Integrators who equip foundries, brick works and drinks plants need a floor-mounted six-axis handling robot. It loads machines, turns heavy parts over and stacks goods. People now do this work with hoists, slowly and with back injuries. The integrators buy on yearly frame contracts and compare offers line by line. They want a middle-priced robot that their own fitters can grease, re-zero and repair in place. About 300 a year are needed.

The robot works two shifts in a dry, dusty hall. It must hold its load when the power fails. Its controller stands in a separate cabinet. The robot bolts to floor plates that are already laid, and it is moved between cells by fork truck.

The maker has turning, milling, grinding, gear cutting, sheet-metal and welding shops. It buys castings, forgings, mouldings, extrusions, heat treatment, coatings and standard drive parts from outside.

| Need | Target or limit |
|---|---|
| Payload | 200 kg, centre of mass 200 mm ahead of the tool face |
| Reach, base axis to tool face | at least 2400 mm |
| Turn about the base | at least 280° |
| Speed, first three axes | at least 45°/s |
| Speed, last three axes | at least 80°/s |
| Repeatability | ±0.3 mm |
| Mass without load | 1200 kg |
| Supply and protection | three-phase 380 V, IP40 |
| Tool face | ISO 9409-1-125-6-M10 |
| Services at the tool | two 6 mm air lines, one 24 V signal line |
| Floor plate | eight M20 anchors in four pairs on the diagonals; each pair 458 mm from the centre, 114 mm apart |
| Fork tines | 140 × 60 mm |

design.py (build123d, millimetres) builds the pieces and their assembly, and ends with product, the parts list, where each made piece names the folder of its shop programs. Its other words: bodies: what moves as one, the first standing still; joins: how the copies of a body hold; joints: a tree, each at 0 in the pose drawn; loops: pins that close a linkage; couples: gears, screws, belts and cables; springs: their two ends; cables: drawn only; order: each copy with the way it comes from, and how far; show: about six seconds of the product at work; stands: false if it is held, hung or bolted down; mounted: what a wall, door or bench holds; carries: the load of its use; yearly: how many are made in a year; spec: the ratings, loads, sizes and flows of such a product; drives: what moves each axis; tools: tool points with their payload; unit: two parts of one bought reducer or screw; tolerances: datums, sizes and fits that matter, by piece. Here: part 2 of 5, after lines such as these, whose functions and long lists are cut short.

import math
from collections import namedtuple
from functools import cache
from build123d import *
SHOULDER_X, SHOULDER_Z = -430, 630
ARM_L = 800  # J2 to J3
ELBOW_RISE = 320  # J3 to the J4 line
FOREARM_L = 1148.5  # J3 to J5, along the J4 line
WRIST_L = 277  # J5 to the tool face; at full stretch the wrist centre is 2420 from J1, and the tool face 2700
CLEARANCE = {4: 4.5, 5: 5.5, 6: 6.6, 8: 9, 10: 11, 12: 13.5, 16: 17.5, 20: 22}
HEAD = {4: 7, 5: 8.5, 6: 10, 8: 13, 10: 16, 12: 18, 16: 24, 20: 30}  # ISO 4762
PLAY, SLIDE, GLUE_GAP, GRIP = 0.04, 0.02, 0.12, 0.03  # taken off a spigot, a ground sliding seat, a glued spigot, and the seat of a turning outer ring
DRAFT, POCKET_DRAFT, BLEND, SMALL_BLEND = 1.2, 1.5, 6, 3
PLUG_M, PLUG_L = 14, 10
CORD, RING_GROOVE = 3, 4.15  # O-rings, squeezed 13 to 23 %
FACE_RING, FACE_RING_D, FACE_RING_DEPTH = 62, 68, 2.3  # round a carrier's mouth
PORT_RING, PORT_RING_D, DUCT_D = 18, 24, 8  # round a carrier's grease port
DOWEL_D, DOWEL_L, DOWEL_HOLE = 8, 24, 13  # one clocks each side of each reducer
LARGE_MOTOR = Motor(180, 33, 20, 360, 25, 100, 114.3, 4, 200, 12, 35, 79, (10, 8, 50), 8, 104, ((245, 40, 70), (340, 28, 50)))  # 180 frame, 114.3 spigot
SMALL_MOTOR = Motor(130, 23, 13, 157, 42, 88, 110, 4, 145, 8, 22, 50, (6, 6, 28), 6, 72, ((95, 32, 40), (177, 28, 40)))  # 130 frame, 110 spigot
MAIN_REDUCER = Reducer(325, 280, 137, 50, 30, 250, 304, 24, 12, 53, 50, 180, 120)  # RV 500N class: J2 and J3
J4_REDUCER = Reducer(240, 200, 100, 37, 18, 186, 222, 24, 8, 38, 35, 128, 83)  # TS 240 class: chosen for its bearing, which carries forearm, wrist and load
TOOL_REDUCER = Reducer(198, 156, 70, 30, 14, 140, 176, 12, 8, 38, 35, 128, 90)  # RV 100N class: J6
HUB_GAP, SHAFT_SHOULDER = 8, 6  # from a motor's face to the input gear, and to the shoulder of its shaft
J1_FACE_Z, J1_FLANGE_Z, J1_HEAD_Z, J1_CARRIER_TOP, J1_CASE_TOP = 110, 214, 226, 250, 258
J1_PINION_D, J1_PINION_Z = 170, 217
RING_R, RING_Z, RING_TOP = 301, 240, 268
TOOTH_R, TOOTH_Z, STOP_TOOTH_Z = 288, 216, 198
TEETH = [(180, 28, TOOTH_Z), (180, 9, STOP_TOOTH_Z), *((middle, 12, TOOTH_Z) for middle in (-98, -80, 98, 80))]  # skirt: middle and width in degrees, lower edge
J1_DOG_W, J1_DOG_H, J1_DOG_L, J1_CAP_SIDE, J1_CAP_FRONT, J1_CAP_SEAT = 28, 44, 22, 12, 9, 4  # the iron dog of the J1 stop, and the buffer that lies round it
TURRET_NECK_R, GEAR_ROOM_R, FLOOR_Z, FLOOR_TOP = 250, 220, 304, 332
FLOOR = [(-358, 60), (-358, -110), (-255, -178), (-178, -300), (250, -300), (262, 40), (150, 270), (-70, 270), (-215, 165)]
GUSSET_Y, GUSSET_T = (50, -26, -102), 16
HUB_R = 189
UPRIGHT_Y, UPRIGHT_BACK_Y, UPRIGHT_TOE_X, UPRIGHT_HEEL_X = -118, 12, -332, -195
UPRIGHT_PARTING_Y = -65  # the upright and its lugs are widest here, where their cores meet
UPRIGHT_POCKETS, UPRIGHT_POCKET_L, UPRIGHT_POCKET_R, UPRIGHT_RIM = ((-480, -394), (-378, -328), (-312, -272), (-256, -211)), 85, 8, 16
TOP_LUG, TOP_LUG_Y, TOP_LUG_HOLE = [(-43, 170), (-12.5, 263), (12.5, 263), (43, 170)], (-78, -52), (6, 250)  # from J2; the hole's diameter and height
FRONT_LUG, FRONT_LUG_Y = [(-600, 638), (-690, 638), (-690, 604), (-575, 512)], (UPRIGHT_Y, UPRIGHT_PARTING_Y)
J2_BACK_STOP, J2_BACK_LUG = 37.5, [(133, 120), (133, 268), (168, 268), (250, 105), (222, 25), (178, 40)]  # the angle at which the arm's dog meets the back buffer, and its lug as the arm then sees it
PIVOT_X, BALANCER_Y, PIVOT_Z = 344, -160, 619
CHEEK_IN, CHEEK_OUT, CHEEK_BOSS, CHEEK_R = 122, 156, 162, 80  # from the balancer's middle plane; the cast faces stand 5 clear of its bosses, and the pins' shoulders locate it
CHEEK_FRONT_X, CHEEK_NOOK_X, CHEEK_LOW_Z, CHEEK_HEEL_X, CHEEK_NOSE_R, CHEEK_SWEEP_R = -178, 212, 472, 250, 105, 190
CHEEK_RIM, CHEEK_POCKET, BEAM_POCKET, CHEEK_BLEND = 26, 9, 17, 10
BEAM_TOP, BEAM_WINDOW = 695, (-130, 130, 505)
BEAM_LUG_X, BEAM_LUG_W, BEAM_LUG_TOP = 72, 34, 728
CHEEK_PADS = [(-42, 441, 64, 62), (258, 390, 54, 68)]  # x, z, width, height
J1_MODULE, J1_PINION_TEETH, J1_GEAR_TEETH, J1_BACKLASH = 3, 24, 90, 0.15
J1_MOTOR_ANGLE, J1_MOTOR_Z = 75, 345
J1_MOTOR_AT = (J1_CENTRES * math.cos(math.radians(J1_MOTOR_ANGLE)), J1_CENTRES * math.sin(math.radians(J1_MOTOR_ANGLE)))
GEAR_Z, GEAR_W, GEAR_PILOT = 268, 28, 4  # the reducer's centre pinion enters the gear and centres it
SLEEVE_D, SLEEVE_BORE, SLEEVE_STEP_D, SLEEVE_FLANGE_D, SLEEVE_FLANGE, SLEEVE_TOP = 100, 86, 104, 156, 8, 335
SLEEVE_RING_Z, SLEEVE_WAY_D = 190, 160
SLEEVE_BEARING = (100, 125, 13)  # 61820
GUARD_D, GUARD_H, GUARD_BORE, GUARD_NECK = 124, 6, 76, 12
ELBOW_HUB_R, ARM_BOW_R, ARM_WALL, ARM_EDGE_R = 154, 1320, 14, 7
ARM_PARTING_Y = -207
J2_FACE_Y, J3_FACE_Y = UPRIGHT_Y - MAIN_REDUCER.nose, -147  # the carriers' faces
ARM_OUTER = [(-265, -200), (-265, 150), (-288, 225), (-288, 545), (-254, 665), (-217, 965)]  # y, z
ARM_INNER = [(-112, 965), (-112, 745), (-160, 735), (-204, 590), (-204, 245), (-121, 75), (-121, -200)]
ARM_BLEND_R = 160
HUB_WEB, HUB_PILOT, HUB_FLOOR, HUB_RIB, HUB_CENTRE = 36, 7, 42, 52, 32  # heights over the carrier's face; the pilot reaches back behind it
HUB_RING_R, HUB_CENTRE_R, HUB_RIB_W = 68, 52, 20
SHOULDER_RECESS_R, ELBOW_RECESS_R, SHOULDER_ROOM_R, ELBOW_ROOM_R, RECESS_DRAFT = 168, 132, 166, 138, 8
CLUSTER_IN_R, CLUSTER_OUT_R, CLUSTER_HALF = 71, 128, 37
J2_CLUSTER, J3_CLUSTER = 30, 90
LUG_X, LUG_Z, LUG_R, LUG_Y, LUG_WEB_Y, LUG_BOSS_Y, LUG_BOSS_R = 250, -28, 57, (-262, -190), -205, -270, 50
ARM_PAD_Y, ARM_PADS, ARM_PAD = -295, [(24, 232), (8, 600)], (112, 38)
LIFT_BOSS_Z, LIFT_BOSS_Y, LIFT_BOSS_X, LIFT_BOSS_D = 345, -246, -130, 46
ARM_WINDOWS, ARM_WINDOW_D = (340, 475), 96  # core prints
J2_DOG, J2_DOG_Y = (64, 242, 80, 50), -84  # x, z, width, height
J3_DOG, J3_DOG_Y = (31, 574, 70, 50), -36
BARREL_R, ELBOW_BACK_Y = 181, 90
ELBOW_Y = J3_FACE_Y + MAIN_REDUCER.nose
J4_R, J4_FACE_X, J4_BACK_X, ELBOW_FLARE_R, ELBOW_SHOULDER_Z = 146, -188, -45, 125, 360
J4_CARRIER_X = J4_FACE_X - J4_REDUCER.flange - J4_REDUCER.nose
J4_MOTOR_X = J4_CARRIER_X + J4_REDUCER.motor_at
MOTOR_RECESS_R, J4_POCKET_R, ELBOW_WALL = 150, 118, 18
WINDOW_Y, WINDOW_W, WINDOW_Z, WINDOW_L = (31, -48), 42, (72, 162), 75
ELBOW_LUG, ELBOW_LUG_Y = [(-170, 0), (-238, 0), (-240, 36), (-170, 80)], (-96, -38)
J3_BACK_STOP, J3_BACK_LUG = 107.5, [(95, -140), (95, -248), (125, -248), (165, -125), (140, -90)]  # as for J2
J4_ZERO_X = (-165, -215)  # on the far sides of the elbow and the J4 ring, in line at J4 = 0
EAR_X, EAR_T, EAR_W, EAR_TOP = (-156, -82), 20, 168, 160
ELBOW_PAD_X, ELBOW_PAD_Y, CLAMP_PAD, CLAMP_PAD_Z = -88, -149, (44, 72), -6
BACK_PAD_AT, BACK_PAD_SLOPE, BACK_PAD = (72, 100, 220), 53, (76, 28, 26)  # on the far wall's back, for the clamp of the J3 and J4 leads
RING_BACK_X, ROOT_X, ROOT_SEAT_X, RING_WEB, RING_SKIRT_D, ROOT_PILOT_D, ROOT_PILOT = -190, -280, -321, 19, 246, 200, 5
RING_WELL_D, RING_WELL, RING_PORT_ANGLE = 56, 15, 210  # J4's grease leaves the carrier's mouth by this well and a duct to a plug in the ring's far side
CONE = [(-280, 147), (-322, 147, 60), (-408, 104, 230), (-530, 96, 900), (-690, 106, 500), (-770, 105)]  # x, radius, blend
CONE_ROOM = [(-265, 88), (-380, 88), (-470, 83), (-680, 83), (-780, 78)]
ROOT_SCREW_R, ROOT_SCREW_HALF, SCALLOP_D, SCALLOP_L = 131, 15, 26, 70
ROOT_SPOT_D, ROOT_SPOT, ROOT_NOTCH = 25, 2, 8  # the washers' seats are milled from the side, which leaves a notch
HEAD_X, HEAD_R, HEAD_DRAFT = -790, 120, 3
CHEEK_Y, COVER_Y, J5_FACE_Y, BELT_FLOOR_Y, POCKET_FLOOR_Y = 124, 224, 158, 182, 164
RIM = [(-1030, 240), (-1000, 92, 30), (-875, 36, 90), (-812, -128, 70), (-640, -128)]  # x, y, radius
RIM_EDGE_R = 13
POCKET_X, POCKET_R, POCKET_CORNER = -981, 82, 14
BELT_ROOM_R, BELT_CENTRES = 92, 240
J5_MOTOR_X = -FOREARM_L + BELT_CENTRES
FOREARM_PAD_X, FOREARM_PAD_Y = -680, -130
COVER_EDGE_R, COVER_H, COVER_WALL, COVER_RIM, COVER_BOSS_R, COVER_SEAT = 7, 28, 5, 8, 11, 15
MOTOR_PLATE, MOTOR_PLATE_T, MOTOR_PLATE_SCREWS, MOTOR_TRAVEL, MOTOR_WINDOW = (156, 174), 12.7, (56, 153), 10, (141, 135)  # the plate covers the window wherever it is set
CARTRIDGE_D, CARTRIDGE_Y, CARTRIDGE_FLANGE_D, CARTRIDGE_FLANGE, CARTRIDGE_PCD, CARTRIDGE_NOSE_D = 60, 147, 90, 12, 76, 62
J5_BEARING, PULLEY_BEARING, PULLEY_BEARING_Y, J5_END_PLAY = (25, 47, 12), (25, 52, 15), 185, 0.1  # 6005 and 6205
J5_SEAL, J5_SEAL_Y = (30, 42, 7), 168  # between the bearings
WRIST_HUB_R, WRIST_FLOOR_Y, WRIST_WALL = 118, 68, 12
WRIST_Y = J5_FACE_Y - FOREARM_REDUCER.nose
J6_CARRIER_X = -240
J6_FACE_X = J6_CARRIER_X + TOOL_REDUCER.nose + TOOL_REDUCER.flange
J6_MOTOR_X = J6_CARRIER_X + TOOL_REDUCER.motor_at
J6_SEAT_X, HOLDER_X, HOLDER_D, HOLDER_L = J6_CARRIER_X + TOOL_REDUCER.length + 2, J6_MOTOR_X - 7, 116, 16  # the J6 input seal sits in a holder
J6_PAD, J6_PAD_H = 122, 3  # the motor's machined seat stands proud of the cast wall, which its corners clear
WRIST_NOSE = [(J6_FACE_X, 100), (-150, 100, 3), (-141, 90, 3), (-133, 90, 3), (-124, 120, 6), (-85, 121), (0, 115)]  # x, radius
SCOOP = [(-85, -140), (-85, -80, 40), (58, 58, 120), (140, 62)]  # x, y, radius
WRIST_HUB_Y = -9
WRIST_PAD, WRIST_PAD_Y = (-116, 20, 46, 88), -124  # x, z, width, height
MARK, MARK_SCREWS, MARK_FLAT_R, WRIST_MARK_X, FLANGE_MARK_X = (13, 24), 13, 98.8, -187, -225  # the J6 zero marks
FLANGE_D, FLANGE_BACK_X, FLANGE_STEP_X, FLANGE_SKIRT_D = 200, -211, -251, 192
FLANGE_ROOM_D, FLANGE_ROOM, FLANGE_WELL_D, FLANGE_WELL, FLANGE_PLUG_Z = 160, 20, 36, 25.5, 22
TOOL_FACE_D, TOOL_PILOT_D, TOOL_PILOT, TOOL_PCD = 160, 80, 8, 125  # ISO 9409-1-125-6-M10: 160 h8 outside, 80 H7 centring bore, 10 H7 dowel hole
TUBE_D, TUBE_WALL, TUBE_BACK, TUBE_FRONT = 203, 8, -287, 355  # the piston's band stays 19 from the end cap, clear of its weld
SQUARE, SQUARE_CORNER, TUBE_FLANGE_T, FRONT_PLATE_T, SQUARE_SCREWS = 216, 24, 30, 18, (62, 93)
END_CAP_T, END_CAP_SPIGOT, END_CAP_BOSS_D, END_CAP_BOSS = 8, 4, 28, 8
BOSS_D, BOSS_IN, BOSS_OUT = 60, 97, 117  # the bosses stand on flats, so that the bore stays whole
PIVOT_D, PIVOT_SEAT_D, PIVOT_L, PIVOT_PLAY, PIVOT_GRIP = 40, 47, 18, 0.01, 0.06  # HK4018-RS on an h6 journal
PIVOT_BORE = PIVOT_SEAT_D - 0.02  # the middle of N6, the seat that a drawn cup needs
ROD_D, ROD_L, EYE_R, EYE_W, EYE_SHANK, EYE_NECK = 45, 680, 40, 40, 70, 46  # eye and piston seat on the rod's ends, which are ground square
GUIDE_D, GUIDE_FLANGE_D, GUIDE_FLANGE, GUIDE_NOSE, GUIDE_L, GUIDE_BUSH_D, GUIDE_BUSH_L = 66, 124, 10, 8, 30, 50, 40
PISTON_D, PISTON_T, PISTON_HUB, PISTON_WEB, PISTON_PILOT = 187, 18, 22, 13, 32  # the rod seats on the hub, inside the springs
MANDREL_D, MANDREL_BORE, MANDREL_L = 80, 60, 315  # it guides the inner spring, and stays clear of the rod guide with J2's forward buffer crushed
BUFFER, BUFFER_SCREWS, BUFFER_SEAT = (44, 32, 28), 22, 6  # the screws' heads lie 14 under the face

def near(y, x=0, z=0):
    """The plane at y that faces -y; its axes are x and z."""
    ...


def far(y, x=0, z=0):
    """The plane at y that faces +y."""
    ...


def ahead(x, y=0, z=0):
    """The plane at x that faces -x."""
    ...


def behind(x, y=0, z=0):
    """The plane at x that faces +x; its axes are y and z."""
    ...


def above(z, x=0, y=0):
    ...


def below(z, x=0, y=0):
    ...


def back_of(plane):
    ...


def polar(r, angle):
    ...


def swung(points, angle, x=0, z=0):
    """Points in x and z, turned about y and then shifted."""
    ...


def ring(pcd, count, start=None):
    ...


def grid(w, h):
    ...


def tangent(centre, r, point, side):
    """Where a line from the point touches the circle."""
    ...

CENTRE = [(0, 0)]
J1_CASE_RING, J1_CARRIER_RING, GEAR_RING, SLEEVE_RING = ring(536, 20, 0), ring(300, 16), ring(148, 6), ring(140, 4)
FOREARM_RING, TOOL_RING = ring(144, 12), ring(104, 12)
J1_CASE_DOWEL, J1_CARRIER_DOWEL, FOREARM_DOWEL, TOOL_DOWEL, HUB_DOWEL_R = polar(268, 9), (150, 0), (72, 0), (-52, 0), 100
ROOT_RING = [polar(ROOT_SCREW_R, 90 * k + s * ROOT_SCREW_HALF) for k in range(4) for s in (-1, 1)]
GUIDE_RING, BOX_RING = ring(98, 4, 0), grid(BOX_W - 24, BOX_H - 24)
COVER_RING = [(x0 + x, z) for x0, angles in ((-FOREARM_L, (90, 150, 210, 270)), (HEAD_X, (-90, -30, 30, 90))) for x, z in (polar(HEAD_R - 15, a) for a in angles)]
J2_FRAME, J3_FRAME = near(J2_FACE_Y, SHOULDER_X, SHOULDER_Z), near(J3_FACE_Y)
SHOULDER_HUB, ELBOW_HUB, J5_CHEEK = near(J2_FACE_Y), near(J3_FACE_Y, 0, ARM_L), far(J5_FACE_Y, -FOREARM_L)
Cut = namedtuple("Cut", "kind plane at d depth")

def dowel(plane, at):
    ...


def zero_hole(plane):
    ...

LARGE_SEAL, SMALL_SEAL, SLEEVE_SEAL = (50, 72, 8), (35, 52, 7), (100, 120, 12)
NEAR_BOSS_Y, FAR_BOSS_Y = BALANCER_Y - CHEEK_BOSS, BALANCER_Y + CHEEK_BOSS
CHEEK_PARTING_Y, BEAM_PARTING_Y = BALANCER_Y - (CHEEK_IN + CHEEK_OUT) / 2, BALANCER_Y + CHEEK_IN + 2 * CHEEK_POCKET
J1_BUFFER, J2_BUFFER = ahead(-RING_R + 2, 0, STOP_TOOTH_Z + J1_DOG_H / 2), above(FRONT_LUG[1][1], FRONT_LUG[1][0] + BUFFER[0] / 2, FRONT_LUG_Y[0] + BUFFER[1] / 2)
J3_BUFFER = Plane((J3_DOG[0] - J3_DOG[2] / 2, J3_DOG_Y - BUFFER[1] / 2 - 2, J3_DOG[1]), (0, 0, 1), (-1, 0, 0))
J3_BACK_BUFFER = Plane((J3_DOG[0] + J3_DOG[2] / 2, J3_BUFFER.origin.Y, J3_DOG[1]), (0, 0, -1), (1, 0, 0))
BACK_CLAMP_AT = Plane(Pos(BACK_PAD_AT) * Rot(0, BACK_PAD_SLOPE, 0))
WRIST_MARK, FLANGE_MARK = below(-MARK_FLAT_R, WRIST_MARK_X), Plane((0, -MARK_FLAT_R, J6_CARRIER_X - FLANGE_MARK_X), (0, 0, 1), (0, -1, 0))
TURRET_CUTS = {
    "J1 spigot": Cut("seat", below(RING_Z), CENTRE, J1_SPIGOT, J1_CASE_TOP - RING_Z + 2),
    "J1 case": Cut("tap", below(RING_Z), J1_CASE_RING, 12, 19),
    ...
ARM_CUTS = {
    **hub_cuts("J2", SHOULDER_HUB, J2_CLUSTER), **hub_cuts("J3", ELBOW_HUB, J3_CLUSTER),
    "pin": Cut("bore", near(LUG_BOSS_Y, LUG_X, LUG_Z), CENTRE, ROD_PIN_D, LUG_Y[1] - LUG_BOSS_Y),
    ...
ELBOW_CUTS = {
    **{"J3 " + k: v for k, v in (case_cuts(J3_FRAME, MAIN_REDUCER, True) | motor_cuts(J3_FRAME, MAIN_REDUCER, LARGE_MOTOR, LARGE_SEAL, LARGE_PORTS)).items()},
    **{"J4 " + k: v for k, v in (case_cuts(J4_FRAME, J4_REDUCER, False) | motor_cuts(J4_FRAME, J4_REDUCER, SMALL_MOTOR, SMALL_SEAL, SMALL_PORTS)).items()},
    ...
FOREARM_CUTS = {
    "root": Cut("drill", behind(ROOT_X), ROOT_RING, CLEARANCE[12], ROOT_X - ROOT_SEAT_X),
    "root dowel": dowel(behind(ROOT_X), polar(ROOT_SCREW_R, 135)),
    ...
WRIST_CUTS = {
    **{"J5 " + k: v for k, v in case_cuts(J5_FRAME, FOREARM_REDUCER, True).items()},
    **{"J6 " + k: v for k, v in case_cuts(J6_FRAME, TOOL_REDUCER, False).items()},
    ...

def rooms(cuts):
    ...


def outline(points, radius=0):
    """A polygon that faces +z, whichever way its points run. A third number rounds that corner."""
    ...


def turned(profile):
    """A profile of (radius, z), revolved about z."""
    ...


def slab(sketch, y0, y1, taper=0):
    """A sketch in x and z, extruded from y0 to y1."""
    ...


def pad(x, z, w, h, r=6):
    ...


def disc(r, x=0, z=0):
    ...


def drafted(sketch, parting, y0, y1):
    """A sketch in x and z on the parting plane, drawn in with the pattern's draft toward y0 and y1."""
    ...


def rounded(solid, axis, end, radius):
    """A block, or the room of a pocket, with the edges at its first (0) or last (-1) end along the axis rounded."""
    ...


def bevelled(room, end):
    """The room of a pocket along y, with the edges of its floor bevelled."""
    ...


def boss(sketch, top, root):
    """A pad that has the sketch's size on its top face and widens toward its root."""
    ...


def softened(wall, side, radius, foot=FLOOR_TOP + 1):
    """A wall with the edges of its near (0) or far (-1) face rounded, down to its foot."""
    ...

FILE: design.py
def near_cheek_outline():
    pivot, heel = (PIVOT_X, PIVOT_Z), (CHEEK_HEEL_X, FLOOR_Z)
    nook = (CHEEK_NOOK_X, CHEEK_LOW_Z)
    neck, back = tangent(pivot, CHEEK_R, nook, -1), tangent(pivot, CHEEK_R, heel, 1)
    with BuildSketch() as cheek:
        with BuildLine():
            Polyline(neck, nook, (CHEEK_FRONT_X, CHEEK_LOW_Z), (CHEEK_FRONT_X, FLOOR_Z), heel, back)
            ThreePointArc(back, (PIVOT_X, PIVOT_Z + CHEEK_R), neck)
        make_face()
        fillet(cheek.vertices().filter_by(lambda v: abs(v.Y - CHEEK_LOW_Z) < 1).sort_by(Axis.X)[-1], CHEEK_SWEEP_R)
        fillet(cheek.vertices().filter_by(lambda v: abs(v.Y - CHEEK_LOW_Z) < 1).sort_by(Axis.X)[0], CHEEK_NOSE_R)
        fillet(cheek.vertices().group_by(Axis.Y)[0].sort_by(Axis.X)[-1], 14)
    return cheek.sketch


def cheek_pocket(cheek, *bosses):
    """The sunk field of a cheek, inside its rim and clear of the bosses."""
    with BuildSketch() as field:
        add(cheek)
        offset(amount=-CHEEK_RIM)
        add(list(bosses), mode=Mode.SUBTRACT)
        offset(amount=-BLEND, kind=Kind.INTERSECTION)
        offset(amount=BLEND)
    return field.sketch


def skirt_tooth(middle, width, foot):
    with BuildPart() as tooth:
        revolve(Plane.XZ.rotated((0, 0, middle - width / 2)) * outline([(TOOTH_R, foot), (RING_R, foot), (RING_R, RING_Z), (TOOTH_R, RING_Z)]), Axis.Z, width)
    return tooth.part


@cache
def turret_casting():
    shoulder, pivot, heel = (SHOULDER_X, SHOULDER_Z), (PIVOT_X, PIVOT_Z), (CHEEK_HEEL_X, FLOOR_Z)
    with BuildPart() as turret:
        add(turned([(0, RING_Z), (RING_R, RING_Z), (RING_R, RING_TOP - 4), (RING_R - 4, RING_TOP), (TURRET_NECK_R - 1, RING_TOP, BLEND), (TURRET_NECK_R, FLOOR_Z + 2), (0, FLOOR_Z + 2)]))
        add([skirt_tooth(*tooth) for tooth in TEETH])
        with BuildSketch(above(FLOOR_Z)):
            add(outline(FLOOR, 10))
            Circle(TURRET_NECK_R + 2)
        extrude(amount=FLOOR_TOP - FLOOR_Z)
        for y in GUSSET_Y:
            foot_x = -math.sqrt((RING_R - 6) ** 2 - (abs(y) + GUSSET_T / 2) ** 2)
            add(slab(outline([(FLOOR[0][0] + 3, FLOOR_Z), (foot_x, RING_TOP), (-200, RING_TOP), (-200, FLOOR_Z)]), y - GUSSET_T / 2, y + GUSSET_T / 2))
        with BuildSketch(above(FLOOR_TOP, *J1_MOTOR_AT)):
            RectangleRounded(LARGE_MOTOR.side + 6, LARGE_MOTOR.side + 6, 16)
        extrude(amount=J1_MOTOR_Z - FLOOR_TOP, taper=POCKET_DRAFT)
        fillet(turret.faces(Select.LAST).filter_by(Plane.XY, reverse=True).edges().group_by(Axis.Z)[0].sort_by(Axis.X).sort_by(Axis.Y), SMALL_BLEND)

        # The upright carries the J2 reducer; pockets leave ribs under it.
        toe, upright_heel = (UPRIGHT_TOE_X, FLOOR_TOP - 3), (UPRIGHT_HEEL_X, FLOOR_TOP - 3)
        with BuildSketch(mode=Mode.PRIVATE) as upright:
            add(outline([toe, upright_heel, tangent(shoulder, HUB_R, upright_heel, 1), shoulder, tangent(shoulder, HUB_R, toe, -1)]))
            add(disc(HUB_R, *shoulder))
        add(softened(drafted(upright.sketch, UPRIGHT_PARTING_Y, UPRIGHT_Y, UPRIGHT_BACK_Y), -1, BLEND))
        with BuildSketch(mode=Mode.PRIVATE) as pockets:
            low_toe, low_heel = (UPRIGHT_TOE_X + 20, FLOOR_TOP + 2 - UPRIGHT_RIM), (UPRIGHT_HEEL_X, FLOOR_TOP + 2 - UPRIGHT_RIM)
            add(outline([low_toe, low_heel, tangent(shoulder, HUB_R, low_heel, 1), tangent(shoulder, HUB_R, low_toe, -1)]))
            offset(amount=-UPRIGHT_RIM)
            add(disc(HUB_R - 4, *shoulder), mode=Mode.SUBTRACT)
            add(Sketch([f for x0, x1 in UPRIGHT_POCKETS for f in pad((x0 + x1) / 2, FLOOR_TOP, x1 - x0, 2 * (SHOULDER_Z - FLOOR_TOP)).faces()]), mode=Mode.INTERSECT)
            offset(amount=-UPRIGHT_POCKET_R, kind=Kind.INTERSECTION)
            offset(amount=UPRIGHT_POCKET_R)
        add(rounded(slab(pockets.sketch, UPRIGHT_Y, UPRIGHT_Y + UPRIGHT_POCKET_L, POCKET_DRAFT), Axis.Y, -1, SMALL_BLEND), mode=Mode.SUBTRACT)
        add(rounded(rounded(slab(outline(swung(TOP_LUG, 0, *shoulder), 5), *TOP_LUG_Y), Axis.Y, 0, SMALL_BLEND), Axis.Y, -1, SMALL_BLEND))
        fillet(turret.edges(Select.NEW), BLEND)
        add(slab(outline(FRONT_LUG, 3), *FRONT_LUG_Y))  # both stop lugs are loose pieces in the core box, so that their seats come square
        add(slab(outline(swung(J2_BACK_LUG, J2_BACK_STOP, *shoulder), 3), *FRONT_LUG_Y))

        # The near cheek stands free; the far one is tied to the upright by a beam, with a window for the cables.
        inside = BALANCER_Y - CHEEK_IN
        add(softened(drafted(near_cheek_outline(), CHEEK_PARTING_Y, inside, BALANCER_Y - CHEEK_OUT), 0, 8, 0))
        reach = CHEEK_BLEND + 1
        blend = [(inside - 1, FLOOR_TOP - 1), (inside + reach, FLOOR_TOP - 1), (inside + reach, FLOOR_TOP), (inside, FLOOR_TOP, CHEEK_BLEND), (inside, FLOOR_TOP + reach), (inside - 1, FLOOR_TOP + reach)]
        extrude(behind(CHEEK_FRONT_X + 1) * outline(blend), CHEEK_HEEL_X - CHEEK_FRONT_X - 2)
        field = cheek_pocket(near_cheek_outline(), disc(CHEEK_R + 14, *pivot))
        add(rounded(slab(field, BALANCER_Y - CHEEK_OUT, BALANCER_Y - CHEEK_OUT + CHEEK_POCKET, POCKET_DRAFT), Axis.Y, -1, SMALL_BLEND), mode=Mode.SUBTRACT)
        sill = pad(0, FLOOR_Z, 4 * RING_R, 2 * (FLOOR_TOP - FLOOR_Z + CHEEK_RIM))
        field = cheek_pocket(near_cheek_outline(), disc(CHEEK_R + 14, *pivot), sill)
        add(bevelled(slab(field, inside, inside - CHEEK_POCKET, POCKET_DRAFT), 0), mode=Mode.SUBTRACT)
        add(boss(disc(CHEEK_R - 7, *pivot), NEAR_BOSS_Y, CHEEK_PARTING_Y))
        for at in CHEEK_PADS:
            add(boss(pad(*at), NEAR_BOSS_Y, CHEEK_PARTING_Y))
        with BuildSketch(mode=Mode.PRIVATE) as beam:
            add(outline([(UPRIGHT_HEEL_X - 20, FLOOR_Z), heel, tangent(pivot, CHEEK_R, heel, 1), (PIVOT_X, BEAM_TOP), (SHOULDER_X + HUB_R - 30, BEAM_TOP)]))
            add(disc(CHEEK_R, *pivot))
            x0, x1, top = BEAM_WINDOW
            add(pad((x0 + x1) / 2, FLOOR_TOP, x1 - x0, 2 * (top - FLOOR_TOP), 50), mode=Mode.SUBTRACT)
            add(pad(BEAM_LUG_X, BEAM_TOP, BEAM_LUG_W, 2 * (BEAM_LUG_TOP - BEAM_TOP), 4))
        add(drafted(beam.sketch, BEAM_PARTING_Y, BALANCER_Y + CHEEK_IN, FAR_BOSS_Y))
        field = outline([(UPRIGHT_HEEL_X, top + CHEEK_RIM), (PIVOT_X - CHEEK_R - 15, top + CHEEK_RIM), (PIVOT_X - CHEEK_R - 15, BEAM_TOP - CHEEK_RIM), (UPRIGHT_HEEL_X, BEAM_TOP - CHEEK_RIM)], 10)
        add(rounded(slab(field, BALANCER_Y + CHEEK_IN, BALANCER_Y + CHEEK_IN + CHEEK_POCKET, POCKET_DRAFT), Axis.Y, -1, SMALL_BLEND), mode=Mode.SUBTRACT)
        field = cheek_pocket(beam.sketch, disc(CHEEK_R + 14, *pivot), disc(HUB_R + 40, *shoulder), sill, pad(BEAM_LUG_X, BEAM_TOP, 3 * BEAM_LUG_W, 2 * CHEEK_RIM))
        add(bevelled(slab(field, FAR_BOSS_Y, FAR_BOSS_Y - BEAM_POCKET, POCKET_DRAFT), 0), mode=Mode.SUBTRACT)
        add(bevelled(slab(pockets.sketch, UPRIGHT_BACK_Y, UPRIGHT_Y + UPRIGHT_POCKET_L + UPRIGHT_RIM, POCKET_DRAFT), 0), mode=Mode.SUBTRACT)
        add(turned([(0, RING_Z), (GEAR_ROOM_R, RING_Z), (GEAR_ROOM_R - 2, FLOOR_Z - 5), (GEAR_ROOM_R - 7, FLOOR_Z), (0, FLOOR_Z)]), mode=Mode.SUBTRACT)
        extrude(below(FLOOR_Z, *J1_MOTOR_AT) * disc(LARGE_MOTOR.spigot / 2 + 3), FLOOR_Z - GEAR_Z, mode=Mode.SUBTRACT)
        extrude(J1_BUFFER * pad(0, 14, 2 * BUFFER[0], 104), 5, mode=Mode.SUBTRACT)
        extrude(J1_BUFFER * pad(0, 0, J1_DOG_W, J1_DOG_H, SMALL_BLEND), J1_DOG_L)
    return turret.part


def make_turret():
    with BuildPart() as turret:
        add(turret_casting())
        add(rooms(TURRET_CUTS), mode=Mode.SUBTRACT)
    return turret.part


def arm_outline(wall=0):
    """Two hubs joined by two hollow arcs that touch both."""
    d2, d3 = ARM_BOW_R + HUB_R, ARM_BOW_R + ELBOW_HUB_R
    z = (d2**2 - d3**2 + ARM_L**2) / (2 * ARM_L)
    x = math.sqrt(d2**2 - z**2)
    r2, r3 = HUB_R - wall, ELBOW_HUB_R - wall
    x2, z2, x3, z3 = x * r2 / d2, z * r2 / d2, x * r3 / d3, ARM_L + (z - ARM_L) * r3 / d3
    with BuildSketch() as sketch:
        with BuildLine():
            ThreePointArc((-x2, z2), (0, -r2), (x2, z2))
            ThreePointArc((x2, z2), (x - ARM_BOW_R - wall, z), (x3, z3))
            ThreePointArc((x3, z3), (0, ARM_L + r3), (-x3, z3))
            ThreePointArc((-x3, z3), (ARM_BOW_R + wall - x, z), (-x2, z2))
        make_face()
    return sketch.sketch


def arm_side(wall=0):
    """The arm seen from the front: it bows outward between its hubs."""
    with BuildPart() as side:
        with BuildSketch(behind(0)) as sketch:
            add(outline([(y + wall, z) for y, z in ARM_OUTER] + [(y - wall, z) for y, z in ARM_INNER]))
            fillet(sketch.vertices().filter_by(lambda v: ARM_INNER[-2][1] < v.Y < ARM_INNER[2][1]), ARM_BLEND_R)
        extrude(amount=2 * HUB_R, both=True)
    return side.part


@cache
def arm_outside():
    """What the pattern of the lower arm forms."""
    with BuildPart() as arm:
        add(drafted(arm_outline(), ARM_PARTING_Y, ARM_PAD_Y, ARM_INNER[0][0] + 5))
        add(arm_side(), mode=Mode.INTERSECT)
        outer = [f for f in arm.faces() if f.normal_at().Y < -0.5]
        fillet([e for f in outer for e in f.edges() if sum(any(e.is_same(o) for o in g.edges()) for g in outer) == 1], ARM_EDGE_R)
        for r, z, y, z0, z1 in ((HUB_R, 0, ARM_INNER[-1][0], ARM_INNER[-2][1] - 5, ARM_L), (ELBOW_HUB_R, ARM_L, ARM_INNER[0][0], 0, ARM_INNER[1][1] + 2)):
            add(slab(disc(r - 0.5, 0, z), ARM_PARTING_Y, y, DRAFT) & slab(pad(0, (z0 + z1) / 2, 3 * HUB_R, z1 - z0), ARM_PAD_Y, 0))
        lug, root = (LUG_X, LUG_Z), HUB_R - 25
        with BuildSketch(mode=Mode.PRIVATE) as ear:
            add(outline([polar(root, 32), tangent(lug, LUG_R, polar(root, 32), -1), lug, tangent(lug, LUG_R, polar(root, -45), 1), polar(root, -45)]))
            add(disc(LUG_R, *lug))
        add(drafted(ear.sketch, ARM_PARTING_Y, LUG_Y[0], LUG_WEB_Y))
        add(boss(disc(LUG_BOSS_R - 8, *lug), LUG_Y[1], LUG_WEB_Y))
        add(boss(disc(LUG_BOSS_R, *lug), LUG_BOSS_Y, LUG_Y[0] + 2))
        add([boss(pad(*at, *ARM_PAD), ARM_PAD_Y, ARM_OUTER[0][0] + 5) for at in ARM_PADS])
        fillet(arm.edges(Select.NEW), SMALL_BLEND)
        add([boss(pad(*J2_DOG), J2_DOG_Y, ARM_PARTING_Y - 2), boss(pad(*J3_DOG), J3_DOG_Y, ARM_PARTING_Y - 2)])
        fillet(arm.edges(Select.NEW), BLEND)
    return arm.part

def hub_recess(frame, r, first):
    """The dished outer side of a hub, with a ring and three ribs on its floor."""
    with BuildPart() as recess:
        deep = J2_FACE_Y - ARM_PAD_Y - HUB_FLOOR
        with Locations(frame.offset(HUB_FLOOR)):
            Cone(r, r + deep * math.tan(math.radians(RECESS_DRAFT)), deep, align=(Align.CENTER, Align.CENTER, Align.MIN))
        with BuildSketch(frame.offset(HUB_FLOOR)) as ribs:
            Circle(HUB_RING_R)
            with PolarLocations(r / 2 + 5, 3, first + 60):
                Rectangle(r + 10, HUB_RIB_W)
            fillet(ribs.vertices().filter_by(lambda v: Vector(v).length < r), BLEND)
        extrude(amount=HUB_RIB - HUB_FLOOR, taper=RECESS_DRAFT, mode=Mode.SUBTRACT)
        fillet(recess.edges().group_by(Axis.Y)[-1], SMALL_BLEND)
    return recess.part


def cluster_pocket(first):
    """The milled field that the screws of one cluster bear on."""
    with BuildSketch() as field:
        Circle(CLUSTER_OUT_R)
        Circle(CLUSTER_IN_R, mode=Mode.SUBTRACT)
        add(outline([(0, 0), polar(2 * CLUSTER_OUT_R, first - CLUSTER_HALF), polar(2 * CLUSTER_OUT_R, first + CLUSTER_HALF)]), mode=Mode.INTERSECT)
        fillet(field.vertices(), 10)
    return field.sketch


HUBS = [(SHOULDER_HUB, SHOULDER_RECESS_R, SHOULDER_ROOM_R, J2_CLUSTER), (ELBOW_HUB, ELBOW_RECESS_R, ELBOW_ROOM_R, J3_CLUSTER)]


@cache
def arm_casting():
    with BuildPart() as arm:
        add(arm_outside())
        extrude(ahead(LIFT_BOSS_X, LIFT_BOSS_Y, LIFT_BOSS_Z) * disc(LIFT_BOSS_D / 2), -20)
        with BuildSketch(mode=Mode.PRIVATE) as room:
            add(arm_outline(ARM_WALL + 1))
            add([disc(HUB_R + 2), disc(ELBOW_HUB_R + 2, 0, ARM_L)], mode=Mode.SUBTRACT)
            add(disc(LIFT_BOSS_D / 2 + 5, LIFT_BOSS_X + 8, LIFT_BOSS_Z), mode=Mode.SUBTRACT)
            add([pad(x, z, 2 * w, ARM_WALL) for x, z, w, _ in (J2_DOG, J3_DOG)], mode=Mode.SUBTRACT)  # ribs tie both walls under the stop dogs
        add(slab(room.sketch, ARM_PAD_Y, 0) & arm_side(ARM_WALL), mode=Mode.SUBTRACT)
        for z in ARM_WINDOWS:
            add(slab(disc(ARM_WINDOW_D / 2, 0, z), LIFT_BOSS_Y, ARM_PARTING_Y + 15), mode=Mode.SUBTRACT)
        for frame, recess_r, room_r, first in HUBS:
            add(hub_recess(frame, recess_r, first), mode=Mode.SUBTRACT)
            add(back_of(frame.offset(-HUB_PILOT)) * turned([(0, 0), (room_r, 0, SMALL_BLEND), (room_r + 2, 42), (0, 42)]), mode=Mode.SUBTRACT)
        for seat in (J3_BUFFER, J3_BACK_BUFFER):
            extrude(seat * pad(0, -BUFFER[1] / 2 + 6, 2 * BUFFER[0], 2 * BUFFER[1]), 6, mode=Mode.SUBTRACT)
    return arm.part


def make_lower_arm():
    with BuildPart() as arm:
        add(arm_casting())
        for frame, _, _, first in HUBS:
            extrude(frame.offset(HUB_CENTRE) * disc(HUB_CENTRE_R), HUB_RIB, mode=Mode.SUBTRACT)
            for k in range(3):
                extrude(frame.offset(HUB_WEB) * cluster_pocket(first + 120 * k), HUB_RIB - HUB_WEB, mode=Mode.SUBTRACT)
        add(rooms(ARM_CUTS), mode=Mode.SUBTRACT)
    return arm.part


@cache
def elbow_outside():
    """What the pattern of the elbow housing forms."""
    top, corner = ELBOW_RISE + J4_R + 10, (J4_BACK_X, ELBOW_SHOULDER_Z)
    with BuildPart() as elbow:
        with BuildSketch(mode=Mode.PRIVATE) as side:
            with BuildLine():
                rear = tangent((0, 0), BARREL_R, corner, -1)
                Polyline((-BARREL_R, 0), (-BARREL_R, top), (J4_BACK_X, top), corner, rear)
                ThreePointArc(rear, (0, -BARREL_R), (-BARREL_R, 0))
            make_face()
        add(drafted(side.sketch, 0, -J4_R - 2, J4_R + 2))
        with BuildSketch(behind(0)) as front:
            with Locations((ELBOW_Y, ELBOW_RISE)):
                Rectangle(ELBOW_BACK_Y - ELBOW_Y, ELBOW_RISE + BARREL_R + 10, align=(Align.MIN, Align.MAX))
            add(disc(J4_R - 1, 0, ELBOW_RISE))
            fillet(front.vertices().filter_by(lambda v: 0 < v.Y < ELBOW_RISE - 20), ELBOW_FLARE_R)
        extrude(amount=2 * BARREL_R, both=True, mode=Mode.INTERSECT)
        fillet(elbow.edges(Select.NEW), BLEND)
        extrude(ahead(J4_FACE_X, 0, ELBOW_RISE) * disc(J4_R - 3), -20)
        add([drafted(pad(x, ELBOW_RISE + EAR_TOP - 30, EAR_T + 3, 62, 3), 0, -EAR_W / 2, EAR_W / 2) for x in EAR_X])  # pads for the user's valves
        fillet(elbow.edges(Select.NEW), SMALL_BLEND)
        add(boss(pad(ELBOW_PAD_X, ELBOW_RISE + CLAMP_PAD_Z, *CLAMP_PAD), ELBOW_PAD_Y, -J4_POCKET_R))
        fillet(elbow.edges(Select.NEW), SMALL_BLEND)
    return elbow.part


@cache
def elbow_casting():
    with BuildPart() as elbow:
        add(elbow_outside())
        add(slab(outline(ELBOW_LUG, 3), *ELBOW_LUG_Y))
        extrude(BACK_CLAMP_AT * pad(0, 0, *BACK_PAD[:2]), -BACK_PAD[2])
        barrel = slab(disc(BARREL_R - 10), -J4_R, J4_R)
        add(behind(J4_MOTOR_X, 0, ELBOW_RISE) * turned([(0, 0), (J4_POCKET_R, 0, BLEND), (J4_POCKET_R, 2 * BARREL_R), (0, 2 * BARREL_R)]), mode=Mode.SUBTRACT)
        with BuildSketch(behind(-BARREL_R + WINDOW_L + ELBOW_WALL, (ELBOW_Y + ELBOW_BACK_Y) / 2, ELBOW_RISE / 2 + 40)):
            RectangleRounded(ELBOW_BACK_Y - ELBOW_Y - 2 * ELBOW_WALL, ELBOW_RISE / 2, 12)
        add(rounded(extrude(amount=2 * BARREL_R, mode=Mode.PRIVATE), Axis.X, 0, BLEND) - barrel, mode=Mode.SUBTRACT)
        for y in WINDOW_Y:
            window = extrude(behind(-BARREL_R - 1, y, sum(WINDOW_Z) / 2) * pad(0, 0, WINDOW_W, WINDOW_Z[1] - WINDOW_Z[0], 4), WINDOW_L, mode=Mode.PRIVATE)
            add(rounded(window, Axis.X, -1, SMALL_BLEND) - barrel, mode=Mode.SUBTRACT)
        add(back_of(J3_FRAME.offset(-MAIN_REDUCER.motor_at)) * turned([(0, 0), (MOTOR_RECESS_R, 0, BLEND), (MOTOR_RECESS_R + 5, 60), (0, 60)]), mode=Mode.SUBTRACT)
        add(slab(outline(swung(J3_BACK_LUG, -J3_BACK_STOP), 3), *ELBOW_LUG_Y))
    return elbow.part


def make_elbow_housing():
    with BuildPart() as elbow:
        add(elbow_casting())
        add(rooms(ELBOW_CUTS), mode=Mode.SUBTRACT)
    return elbow.part


def head_outline(r):
    """The forearm's head from the side."""
    with BuildSketch() as sketch:
        with Locations(((HEAD_X - FOREARM_L) / 2, 0)):
            SlotCenterToCenter(HEAD_X + FOREARM_L, 2 * r)
    return sketch.sketch


@cache
def forearm_outside():
    """The forearm's head, cheek, neck and cone."""
    with BuildPart() as forearm:
        add(slab(head_outline(HEAD_R), COVER_Y, FOREARM_PAD_Y - 10, HEAD_DRAFT))
        tip = -FOREARM_L - 2 * HEAD_R
        extrude(outline([*RIM, (RIM[-1][0], -COVER_Y), (tip, -COVER_Y), (tip, RIM[0][1])]), 2 * HEAD_R, both=True, mode=Mode.SUBTRACT)
        fillet(forearm.edges().filter_by(lambda e: e.center().Y < COVER_Y - 1 and abs(e.center().Z) > 1 and (e.center().X < HEAD_X or e.center().Y < RIM[-1][1] + 9)), RIM_EDGE_R)
        add(slab(head_outline(HEAD_R), COVER_Y, CHEEK_Y, HEAD_DRAFT))
        revolve(outline([*CONE, (CONE[-1][0], 0), (ROOT_X, 0)]), Axis.X)
        fillet(forearm.edges(Select.NEW), BLEND)
        add(boss(pad(FOREARM_PAD_X, CLAMP_PAD_Z, *CLAMP_PAD), FOREARM_PAD_Y, -POCKET_R + 10))
    return forearm.part


def forearm_pocket():
    with BuildSketch() as pocket:
        with BuildLine():
            Polyline((HEAD_X, POCKET_R), (POCKET_X, POCKET_R), (POCKET_X, -POCKET_R), (HEAD_X, -POCKET_R))
            ThreePointArc((HEAD_X, -POCKET_R), (HEAD_X + POCKET_R, 0), (HEAD_X, POCKET_R))
        make_face()
        fillet(pocket.vertices().group_by(Axis.X)[0], POCKET_CORNER)
    return pocket.sketch


@cache
def forearm_casting():
    with BuildPart() as forearm:
        add(forearm_outside())
        extrude(behind(ROOT_X) * disc((ROOT_PILOT_D - PLAY) / 2), ROOT_PILOT)
        add(slab(forearm_pocket(), POCKET_FLOOR_Y, -COVER_Y), mode=Mode.SUBTRACT)
        add(slab(head_outline(BELT_ROOM_R), COVER_Y, BELT_FLOOR_Y, HEAD_DRAFT), mode=Mode.SUBTRACT)
        add(slab(pad(J5_MOTOR_X, 0, *MOTOR_WINDOW, 8), POCKET_FLOOR_Y, BELT_FLOOR_Y), mode=Mode.SUBTRACT)
        with BuildSketch(ahead(ROOT_SEAT_X)):  # scallops for the heads of the root screws
            for x, y in ROOT_RING:
                SlotCenterPoint((1.2 * x, 1.2 * y), (x, y), SCALLOP_D)
        extrude(amount=SCALLOP_L, mode=Mode.SUBTRACT)
        revolve(outline([*CONE_ROOM, (CONE_ROOM[-1][0], 0), (CONE_ROOM[0][0], 0)]), Axis.X, mode=Mode.SUBTRACT)
    return forearm.part


def root_notches(angle):
    """The floors of the two notches whose walls are the seats of a pair of washers."""
    height, aside = polar(ROOT_SCREW_R, ROOT_SCREW_HALF)
    with BuildSketch(Plane(Rot(angle, 0, 0) * Pos(ROOT_SEAT_X + ROOT_SPOT - ROOT_NOTCH / 2, 0, height - ROOT_SPOT_D / 2))) as floors:
        with GridLocations(1, 2 * aside, 1, 2):
            SlotCenterToCenter(ROOT_SPOT_D, ROOT_NOTCH, rotation=90)
    return floors.sketch


def make_forearm():
    with BuildPart() as forearm:
        add(forearm_casting())
        for angle in range(0, 360, 90):
            extrude(root_notches(angle), 2 * ROOT_SPOT_D, mode=Mode.SUBTRACT)
        add(rooms(FOREARM_CUTS), mode=Mode.SUBTRACT)
    return forearm.part


@cache
def wrist_outside():
    """What the pattern of the wrist body forms: the J5 hub and the J6 nose."""
    with BuildPart() as wrist:
        revolve(outline([(J6_FACE_X, 0), *WRIST_NOSE, (WRIST_NOSE[-1][0], 0)]), Axis.X)
        add(slab(disc(WRIST_HUB_R), WRIST_HUB_Y, WRIST_Y))
        x, z, w, h = WRIST_PAD
        sides = [(w / 2 - abs(v) * math.tan(math.radians(POCKET_DRAFT)), v) for v in (z - h / 2, 0, z + h / 2)]
        add(slab(outline([(x + u, v) for u, v in sides] + [(x - u, v) for u, v in sides[::-1]], 4), WRIST_PAD_Y, -WRIST_HUB_R / 2))
        extrude(WRIST_MARK * pad(-4, 0, MARK[0] + 16, 2 * MARK[1], 3), 5, mode=Mode.SUBTRACT)
    return wrist.part


@cache
def wrist_casting():
    with BuildPart() as wrist:
        add(wrist_outside())
        extrude(outline([*SCOOP, (SCOOP[-1][0], SCOOP[0][1])]), 2 * WRIST_HUB_R, both=True, mode=Mode.SUBTRACT)
        wall = J6_MOTOR_X - J6_PAD_H
        with BuildPart(mode=Mode.SUBTRACT):
            revolve(outline([(wall, 0), (wall, WRIST_HUB_R - WRIST_WALL - 4), (wall + 6, WRIST_HUB_R - WRIST_WALL + 2), (0, WRIST_HUB_R - WRIST_WALL - 2), (0, 0)]), Axis.X)
            add(slab(disc(WRIST_HUB_R - WRIST_WALL), WRIST_HUB_Y + 2, WRIST_Y))
            split(bisect_by=near(WRIST_FLOOR_Y))
        extrude(behind(wall) * pad(0, 0, J6_PAD, J6_PAD, 16), J6_PAD_H)
    return wrist.part


def make_wrist_body():
    with BuildPart() as wrist:
        add(wrist_casting())
        add(rooms(WRIST_CUTS), mode=Mode.SUBTRACT)
    return wrist.part


COVER_CUTS = {"spot": Cut("spot", far(COVER_Y + COVER_H), COVER_RING, 11.5, COVER_H - COVER_SEAT), "screw": Cut("drill", far(COVER_Y + COVER_SEAT), COVER_RING, CLEARANCE[6], COVER_SEAT)}


@cache
def cover_casting():
    with BuildPart() as cover:
        add(slab(head_outline(HEAD_R), COVER_Y, COVER_Y + COVER_H, HEAD_DRAFT))
        fillet(cover.edges().group_by(Axis.Y)[-1], COVER_EDGE_R)
        ceiling = COVER_Y + COVER_H - COVER_WALL
        with BuildPart(mode=Mode.SUBTRACT) as hollow:
            add(slab(head_outline(HEAD_R - COVER_RIM), COVER_Y, ceiling, HEAD_DRAFT))
            fillet(hollow.edges().group_by(Axis.Y)[-1], 3)
        add([slab(disc(COVER_BOSS_R, x, z), ceiling + 1, COVER_Y, HEAD_DRAFT) for x, z in COVER_RING])
    return cover.part


def make_belt_cover():
    with BuildPart() as cover:
        add(cover_casting())
        add(rooms(COVER_CUTS), mode=Mode.SUBTRACT)
    return cover.part


# ================================================================ turned and milled pieces
def stepped(*steps, bore=(), edge=0.5):
    """A turned piece from (diameter, from, to) along z, less its bores, with the outside edges broken."""
    with BuildPart() as part:
        with BuildSketch(Plane.XZ) as section:
            for mode, rows in ((Mode.ADD, steps), (Mode.SUBTRACT, bore)):
                for d, z0, z1 in rows:
                    with Locations((0, z0)):
                        Rectangle(d / 2, z1 - z0, align=Align.MIN, mode=mode)
            face = section.face()
            around = lambda v: sum(face.is_inside((v.X + i * 0.01, v.Y + j * 0.01, 0)) for i in (-1, 1) for j in (-1, 1))
            if edge:
                chamfer([v for v in section.vertices() if v.X > 0.1 and around(v) == 1], edge)
        revolve(axis=Axis.Z)
    return part.part


def holed(blank, cuts):
    with BuildPart() as part:
        add(blank)
        add(rooms(cuts), mode=Mode.SUBTRACT)
    return part.part


def keyway(d, key, z0, z1):
    """DIN 6885 keyway through a hub, toward +x."""
    with BuildPart() as way:
        with Locations((0, 0, z0)):
            Box(d / 2 + KEY_DEPTH[key[0]], key[0], z1 - z0, align=(Align.MIN, Align.CENTER, Align.MIN))
    return way.part


def key_shape(d, key, z):
    """A round-ended key, or its seat, on the +x side of a shaft."""
    with BuildPart() as part:
        with BuildSketch(Plane((d / 2 + KEY_DEPTH[key[0]] - 0.3 - key[1], 0, z), (0, 0, 1), (1, 0, 0))):
            SlotOverall(key[2], key[0])
        extrude(amount=key[1])
    return part.part


def teeth(count, module=J1_MODULE, backlash=J1_BACKLASH):
    """Involute spur teeth of 20 degrees, the first one on +x."""
    pitch = module * count / 2
    base, root, tip = pitch * math.cos(math.radians(20)), pitch - 1.25 * module, pitch + module
    involute = lambda r: math.tan(math.acos(base / r)) - math.acos(base / r)
    half = lambda r: math.degrees((math.pi * module / 2 - backlash) / (2 * pitch) + involute(pitch) - involute(max(r, base)))
    start = max(base, root + 0.5)
    radii = [start + (tip - start) * f for f in (0, 0.2, 0.55, 1)]
    step = 360 / count
    with BuildLine() as tooth:
        for s in (-1, 1):
            Line(polar(root, s * half(start)), polar(start, s * half(start)))
            Spline(*[polar(r, s * half(r)) for r in radii])
        ThreePointArc(polar(tip, -half(tip)), polar(tip, 0), polar(tip, half(tip)))
        ThreePointArc(polar(root, half(start)), polar(root, step / 2), polar(root, step - half(start)))
    return Face(Wire([edge.rotate(Axis.Z, k * step) for k in range(count) for edge in tooth.edges()]))


def o_ring_of(spigot):
    """The bore of the ring in a spigot's groove."""
    return spigot - 5


KEY_DEPTH = {6: 2.8, 10: 3.3}
GEAR_D, PINION_D = J1_MODULE * (J1_GEAR_TEETH + 2), J1_MODULE * (J1_PINION_TEETH + 2)
PINION_L, PINION_HUB_D, PINION_W = LARGE_MOTOR.shaft_l - SHAFT_SHOULDER + 1, 54, 32  # 1 longer than its seat, so that the washer clamps it
GEAR_TURNED = dict(steps=[(GEAR_D, 0, GEAR_W)], bore=[(SLEEVE_BEARING[1] - 9, 0, GEAR_W), (SLEEVE_BEARING[1] - GRIP, GEAR_W - SLEEVE_BEARING[2], GEAR_W), (J1_PINION_D, 0, GEAR_PILOT)], edge=0)
GEAR_CUTS = {"spot": Cut("spot", above(GEAR_W), GEAR_RING, 14, 9), "screw": Cut("drill", above(GEAR_W - 9), GEAR_RING, CLEARANCE[8], GEAR_W - 9 - GEAR_PILOT)}
PINION_TURNED = dict(steps=[(PINION_D, 0, PINION_W), (PINION_HUB_D, PINION_W, PINION_L)], bore=[(LARGE_MOTOR.shaft, 0, PINION_L)], edge=0)


def lathed(sizes):
    return stepped(*sizes["steps"], bore=sizes.get("bore", ()), edge=sizes.get("edge", 0.5))


def make_centre_gear():
    with BuildPart() as gear:
        extrude(teeth(J1_GEAR_TEETH), GEAR_W, dir=(0, 0, 1))
        add([stepped(*GEAR_TURNED["bore"], edge=0), *rooms(GEAR_CUTS)], mode=Mode.SUBTRACT)
    return gear.part


def make_j1_pinion():
    with BuildPart() as pinion:
        extrude(teeth(J1_PINION_TEETH), PINION_W, dir=(0, 0, 1))
        add(stepped(PINION_TURNED["steps"][1], edge=0))
        add(stepped(*PINION_TURNED["bore"], edge=0), mode=Mode.SUBTRACT)
        add(keyway(LARGE_MOTOR.shaft, LARGE_MOTOR.key, 0, PINION_L), mode=Mode.SUBTRACT)
    return pinion.part


SLEEVE_FOOT = J1_FACE_Z - SLEEVE_FLANGE
SLEEVE_TURNED = dict(steps=[(SLEEVE_FLANGE_D, SLEEVE_FOOT, J1_FACE_Z), (SLEEVE_STEP_D - PLAY, J1_FACE_Z, J1_PINION_Z), (SLEEVE_D - SLIDE, J1_PINION_Z, SLEEVE_TOP)], bore=[(SLEEVE_BORE, SLEEVE_FOOT, SLEEVE_TOP)], edge=1)
SLEEVE_CLIP_GROOVE = (97, GEAR_Z + GEAR_W, GEAR_Z + GEAR_W + 2.65)  # snap ring SW 100
SLEEVE_GROOVE = (o_ring_of(SLEEVE_STEP_D), SLEEVE_RING_Z, SLEEVE_RING_Z + RING_GROOVE)
SLEEVE_CUTS = {"screw": Cut("drill", below(SLEEVE_FOOT), SLEEVE_RING, CLEARANCE[6], SLEEVE_FLANGE)}
GUARD_TURNED = dict(steps=[(SLEEVE_BORE - 2 * GLUE_GAP, -GUARD_NECK, 0), (GUARD_D, 0, GUARD_H)], bore=[(GUARD_BORE, -GUARD_NECK, GUARD_H)], edge=1.5)


def make_cable_sleeve():
    return holed(grooved(grooved(lathed(SLEEVE_TURNED), *SLEEVE_GROOVE, outside=SLEEVE_FLANGE_D), *SLEEVE_CLIP_GROOVE, outside=SLEEVE_FLANGE_D), SLEEVE_CUTS)


def make_cable_guard():
    return lathed(GUARD_TURNED)


# The J4 ring and the tool flange have their origin on the carrier's face.
RING_BACK, RING_FRONT = J4_CARRIER_X - RING_BACK_X, J4_CARRIER_X - ROOT_X
RING_TURNED = dict(steps=[(2 * J4_R, RING_BACK, RING_FRONT)], bore=[(RING_SKIRT_D, RING_BACK, -4), (J4_REDUCER.carrier, -4, 0), (FACE_RING_D, 0, FACE_RING_DEPTH), (RING_WELL_D, 0, RING_WELL), (ROOT_PILOT_D, RING_WEB, RING_FRONT)], edge=1)
RING_PORT = Plane((*polar(J4_R, RING_PORT_ANGLE), RING_WEB / 2), (0, 0, 1), (*polar(1, RING_PORT_ANGLE), 0))
RING_CUTS = {"carrier": Cut("drill", above(RING_WEB), FOREARM_RING, CLEARANCE[10], RING_WEB), "root": Cut("tap", above(RING_FRONT), ROOT_RING, 12, 23),
             "carrier dowel": Cut("pin", above(RING_WEB), [FOREARM_DOWEL], DOWEL_D, RING_WEB), "root dowel": dowel(above(RING_FRONT), polar(ROOT_SCREW_R, 45)),
             "zero": zero_hole(ahead(-J4_R, 0, J4_CARRIER_X - J4_ZERO_X[1])),
             "plug": Cut("tap", RING_PORT, CENTRE, PLUG_M, 13), "step": Cut("step", RING_PORT.offset(-16), CENTRE, DUCT_D + 4, 32), "duct": Cut("drill", RING_PORT.offset(-48), CENTRE, DUCT_D, J4_R - 47 - RING_WELL_D / 2)}
FLANGE_BACK, FLANGE_STEP, FLANGE_FRONT = J6_CARRIER_X - FLANGE_BACK_X, J6_CARRIER_X - FLANGE_STEP_X, J6_CARRIER_X + WRIST_L
FLANGE_TURNED = dict(steps=[(FLANGE_D, FLANGE_BACK, FLANGE_STEP), (TOOL_FACE_D, FLANGE_STEP, FLANGE_FRONT)],
                     bore=[(FLANGE_SKIRT_D, FLANGE_BACK, -FLANGE_ROOM), (FLANGE_ROOM_D, -FLANGE_ROOM, -4), (TOOL_REDUCER.carrier, -4, 0), (FACE_RING_D, 0, FACE_RING_DEPTH), (FLANGE_WELL_D, 0, FLANGE_WELL), (TOOL_PILOT_D, FLANGE_FRONT - TOOL_PILOT, FLANGE_FRONT)], edge=1)
FLANGE_CUTS = {
    "spot": Cut("spot", above(FLANGE_FRONT), TOOL_RING, 17.5, 12), "carrier": Cut("drill", above(FLANGE_FRONT - 12), TOOL_RING, CLEARANCE[10], FLANGE_FRONT - 12),
    "tool": Cut("tap", above(FLANGE_FRONT), ring(TOOL_PCD, 6), 10, 18), "dowel": Cut("ream", above(FLANGE_FRONT), [polar(TOOL_PCD / 2, 120)], 10, 12),
    "plug": Cut("tap", behind(TOOL_FACE_D / 2, 0, FLANGE_PLUG_Z), CENTRE, PLUG_M, 13), "duct": Cut("drill", behind(TOOL_FACE_D / 2 - 16, 0, FLANGE_PLUG_Z), CENTRE, 6, 48),
    "mark": Cut("tap", FLANGE_MARK, grid(0, MARK_SCREWS), 4, 7), "carrier dowel": dowel(below(0), TOOL_DOWEL),
}


HOLDER_TURNED = dict(steps=[(HOLDER_D - GLUE_GAP, 0, HOLDER_L)], bore=[(SMALL_SEAL[1], 0, HOLDER_L - 3), (TOOL_REDUCER.hub + 8, 0, HOLDER_L)], edge=1)


def make_seal_holder():
    return lathed(HOLDER_TURNED)


def make_j4_ring():
    return holed(lathed(RING_TURNED), RING_CUTS)


def make_tool_flange():
    with BuildPart() as flange:
        add(holed(lathed(FLANGE_TURNED), FLANGE_CUTS))
        extrude(FLANGE_MARK * pad(-4, 0, MARK[0] + 16, 2 * MARK[1], 3), 5, mode=Mode.SUBTRACT)
    return flange.part


# The J5 input shaft and its cartridge have z along y of the forearm.
# Input gear and pulley clamp the inner rings against the shaft's collar, and each outer ring has its shoulder.
CARTRIDGE_TOP, PULLEY_SEAT_Y = BELT_FLOOR_Y + CARTRIDGE_FLANGE, PULLEY_BEARING_Y + PULLEY_BEARING[2]
J5_GEAR_Y, J5_COLLAR_Y, CARTRIDGE_NECK_Y = CARTRIDGE_Y, CARTRIDGE_Y + J5_BEARING[2], J5_SEAL_Y + 4
J5_SHAFT_END = BELT_FLOOR_Y + SMALL_MOTOR.shaft_l
J5_SHAFT_START = J5_GEAR_Y - SMALL_MOTOR.shaft_l + HUB_GAP + 1  # 1 short of the gear's web
J5_KEY, J5_KEYS_Y = (6, 6, 20), (J5_SHAFT_START + 20, J5_SHAFT_END - 12)
CARTRIDGE_TURNED = dict(steps=[(CARTRIDGE_D - PLAY, CARTRIDGE_Y, BELT_FLOOR_Y), (CARTRIDGE_FLANGE_D, BELT_FLOOR_Y, CARTRIDGE_TOP), (CARTRIDGE_NOSE_D, CARTRIDGE_TOP, PULLEY_SEAT_Y)],
                        bore=[(J5_BEARING[1], CARTRIDGE_Y, J5_COLLAR_Y + J5_END_PLAY), (J5_SEAL[1], J5_COLLAR_Y, J5_SEAL_Y), (J5_SEAL[1] - 5, J5_SEAL_Y, CARTRIDGE_NECK_Y),
                              (PULLEY_BEARING[1] - 6, CARTRIDGE_NECK_Y, PULLEY_BEARING_Y), (PULLEY_BEARING[1], PULLEY_BEARING_Y, PULLEY_SEAT_Y)])
CARTRIDGE_RING_GROOVE = (o_ring_of(CARTRIDGE_D), CARTRIDGE_Y + 3, CARTRIDGE_Y + 3 + RING_GROOVE)  # it seals in the carrier's mouth
CARTRIDGE_CUTS = {"screw": Cut("drill", above(CARTRIDGE_TOP), ring(CARTRIDGE_PCD, 4, 0), CLEARANCE[5], CARTRIDGE_FLANGE)}
SHAFT_TURNED = dict(steps=[(SMALL_MOTOR.shaft - 0.02, J5_SHAFT_START, J5_GEAR_Y + 0.5), (J5_BEARING[0] + 0.012, J5_GEAR_Y + 0.5, J5_COLLAR_Y), (J5_SEAL[0], J5_COLLAR_Y, PULLEY_BEARING_Y),
                           (PULLEY_BEARING[0] + 0.012, PULLEY_BEARING_Y, PULLEY_SEAT_Y - 0.5), (SMALL_MOTOR.shaft - 0.02, PULLEY_SEAT_Y - 0.5, J5_SHAFT_END)])
SHAFT_CUTS = {"pulley": Cut("tap", above(J5_SHAFT_END), CENTRE, 6, 15), "gear": Cut("tap", below(J5_SHAFT_START), CENTRE, 6, 15)}


def grooved(blank, d, z0, z1, outside=0):
    with BuildPart() as part:
        add(blank)
        add(stepped((outside or d, z0, z1), bore=[(d, z0, z1)] if outside else (), edge=0), mode=Mode.SUBTRACT)
    return part.part


def make_j5_cartridge():
    return holed(grooved(lathed(CARTRIDGE_TURNED), *CARTRIDGE_RING_GROOVE, outside=CARTRIDGE_FLANGE_D), CARTRIDGE_CUTS)

def make_j5_shaft():
    with BuildPart() as shaft:
        add(holed(lathed(SHAFT_TURNED), SHAFT_CUTS))
        add([key_shape(SMALL_MOTOR.shaft, J5_KEY, y) for y in J5_KEYS_Y], mode=Mode.SUBTRACT)
    return shaft.part


# ================================================================ balancer
PLATE_FRONT, PLATE_SPIGOT, PLATE_PLAY = TUBE_FRONT + FRONT_PLATE_T, 3, 0.2  # the spigot centres the rod's bush on the honed bore
END_CAP_TURNED = dict(steps=[(TUBE_D, -END_CAP_T, 0), (TUBE_D - 2 * TUBE_WALL - 0.4, 0, END_CAP_SPIGOT), (END_CAP_BOSS_D, END_CAP_SPIGOT, END_CAP_BOSS)], edge=1)  # the spigot enters the tube raw or honed
END_CAP_CUTS = {"jack": Cut("thread", below(-END_CAP_T), CENTRE, PLUG_M, END_CAP_T + END_CAP_BOSS)}  # it takes the screw that jacks the rod out to its pin, and then a plug
BOSS_TURNED = dict(steps=[(BOSS_D - 0.2, BOSS_IN, BOSS_OUT)], bore=[(PIVOT_SEAT_D - 2, BOSS_IN, BOSS_OUT)])
BOSS_CUTS = {"bearing": Cut("seat", above(BOSS_OUT), CENTRE, PIVOT_BORE, PIVOT_L)}  # bored in line after welding
GUIDE_TURNED = dict(steps=[(GUIDE_D - PLAY, -GUIDE_L, 0), (GUIDE_FLANGE_D, 0, GUIDE_FLANGE), (GUIDE_D, GUIDE_FLANGE, GUIDE_FLANGE + GUIDE_NOSE)], bore=[(GUIDE_BUSH_D, -GUIDE_L, GUIDE_BUSH_L - GUIDE_L), (ROD_D + 1, -GUIDE_L, GUIDE_FLANGE + GUIDE_NOSE)])
GUIDE_CUTS = {"screw": Cut("drill", above(GUIDE_FLANGE), GUIDE_RING, CLEARANCE[8], GUIDE_FLANGE)}
PISTON_SEAT = PISTON_HUB - PISTON_WEB
PISTON_TURNED = dict(steps=[(PISTON_D, -PISTON_T, 0), (MANDREL_BORE - 1, 0, PISTON_PILOT)], bore=[(HEAD[20] + 4, -PISTON_T, PISTON_SEAT), (CLEARANCE[20], PISTON_SEAT, PISTON_HUB), (ROD_D + 0.1, PISTON_HUB, PISTON_PILOT)], edge=1)
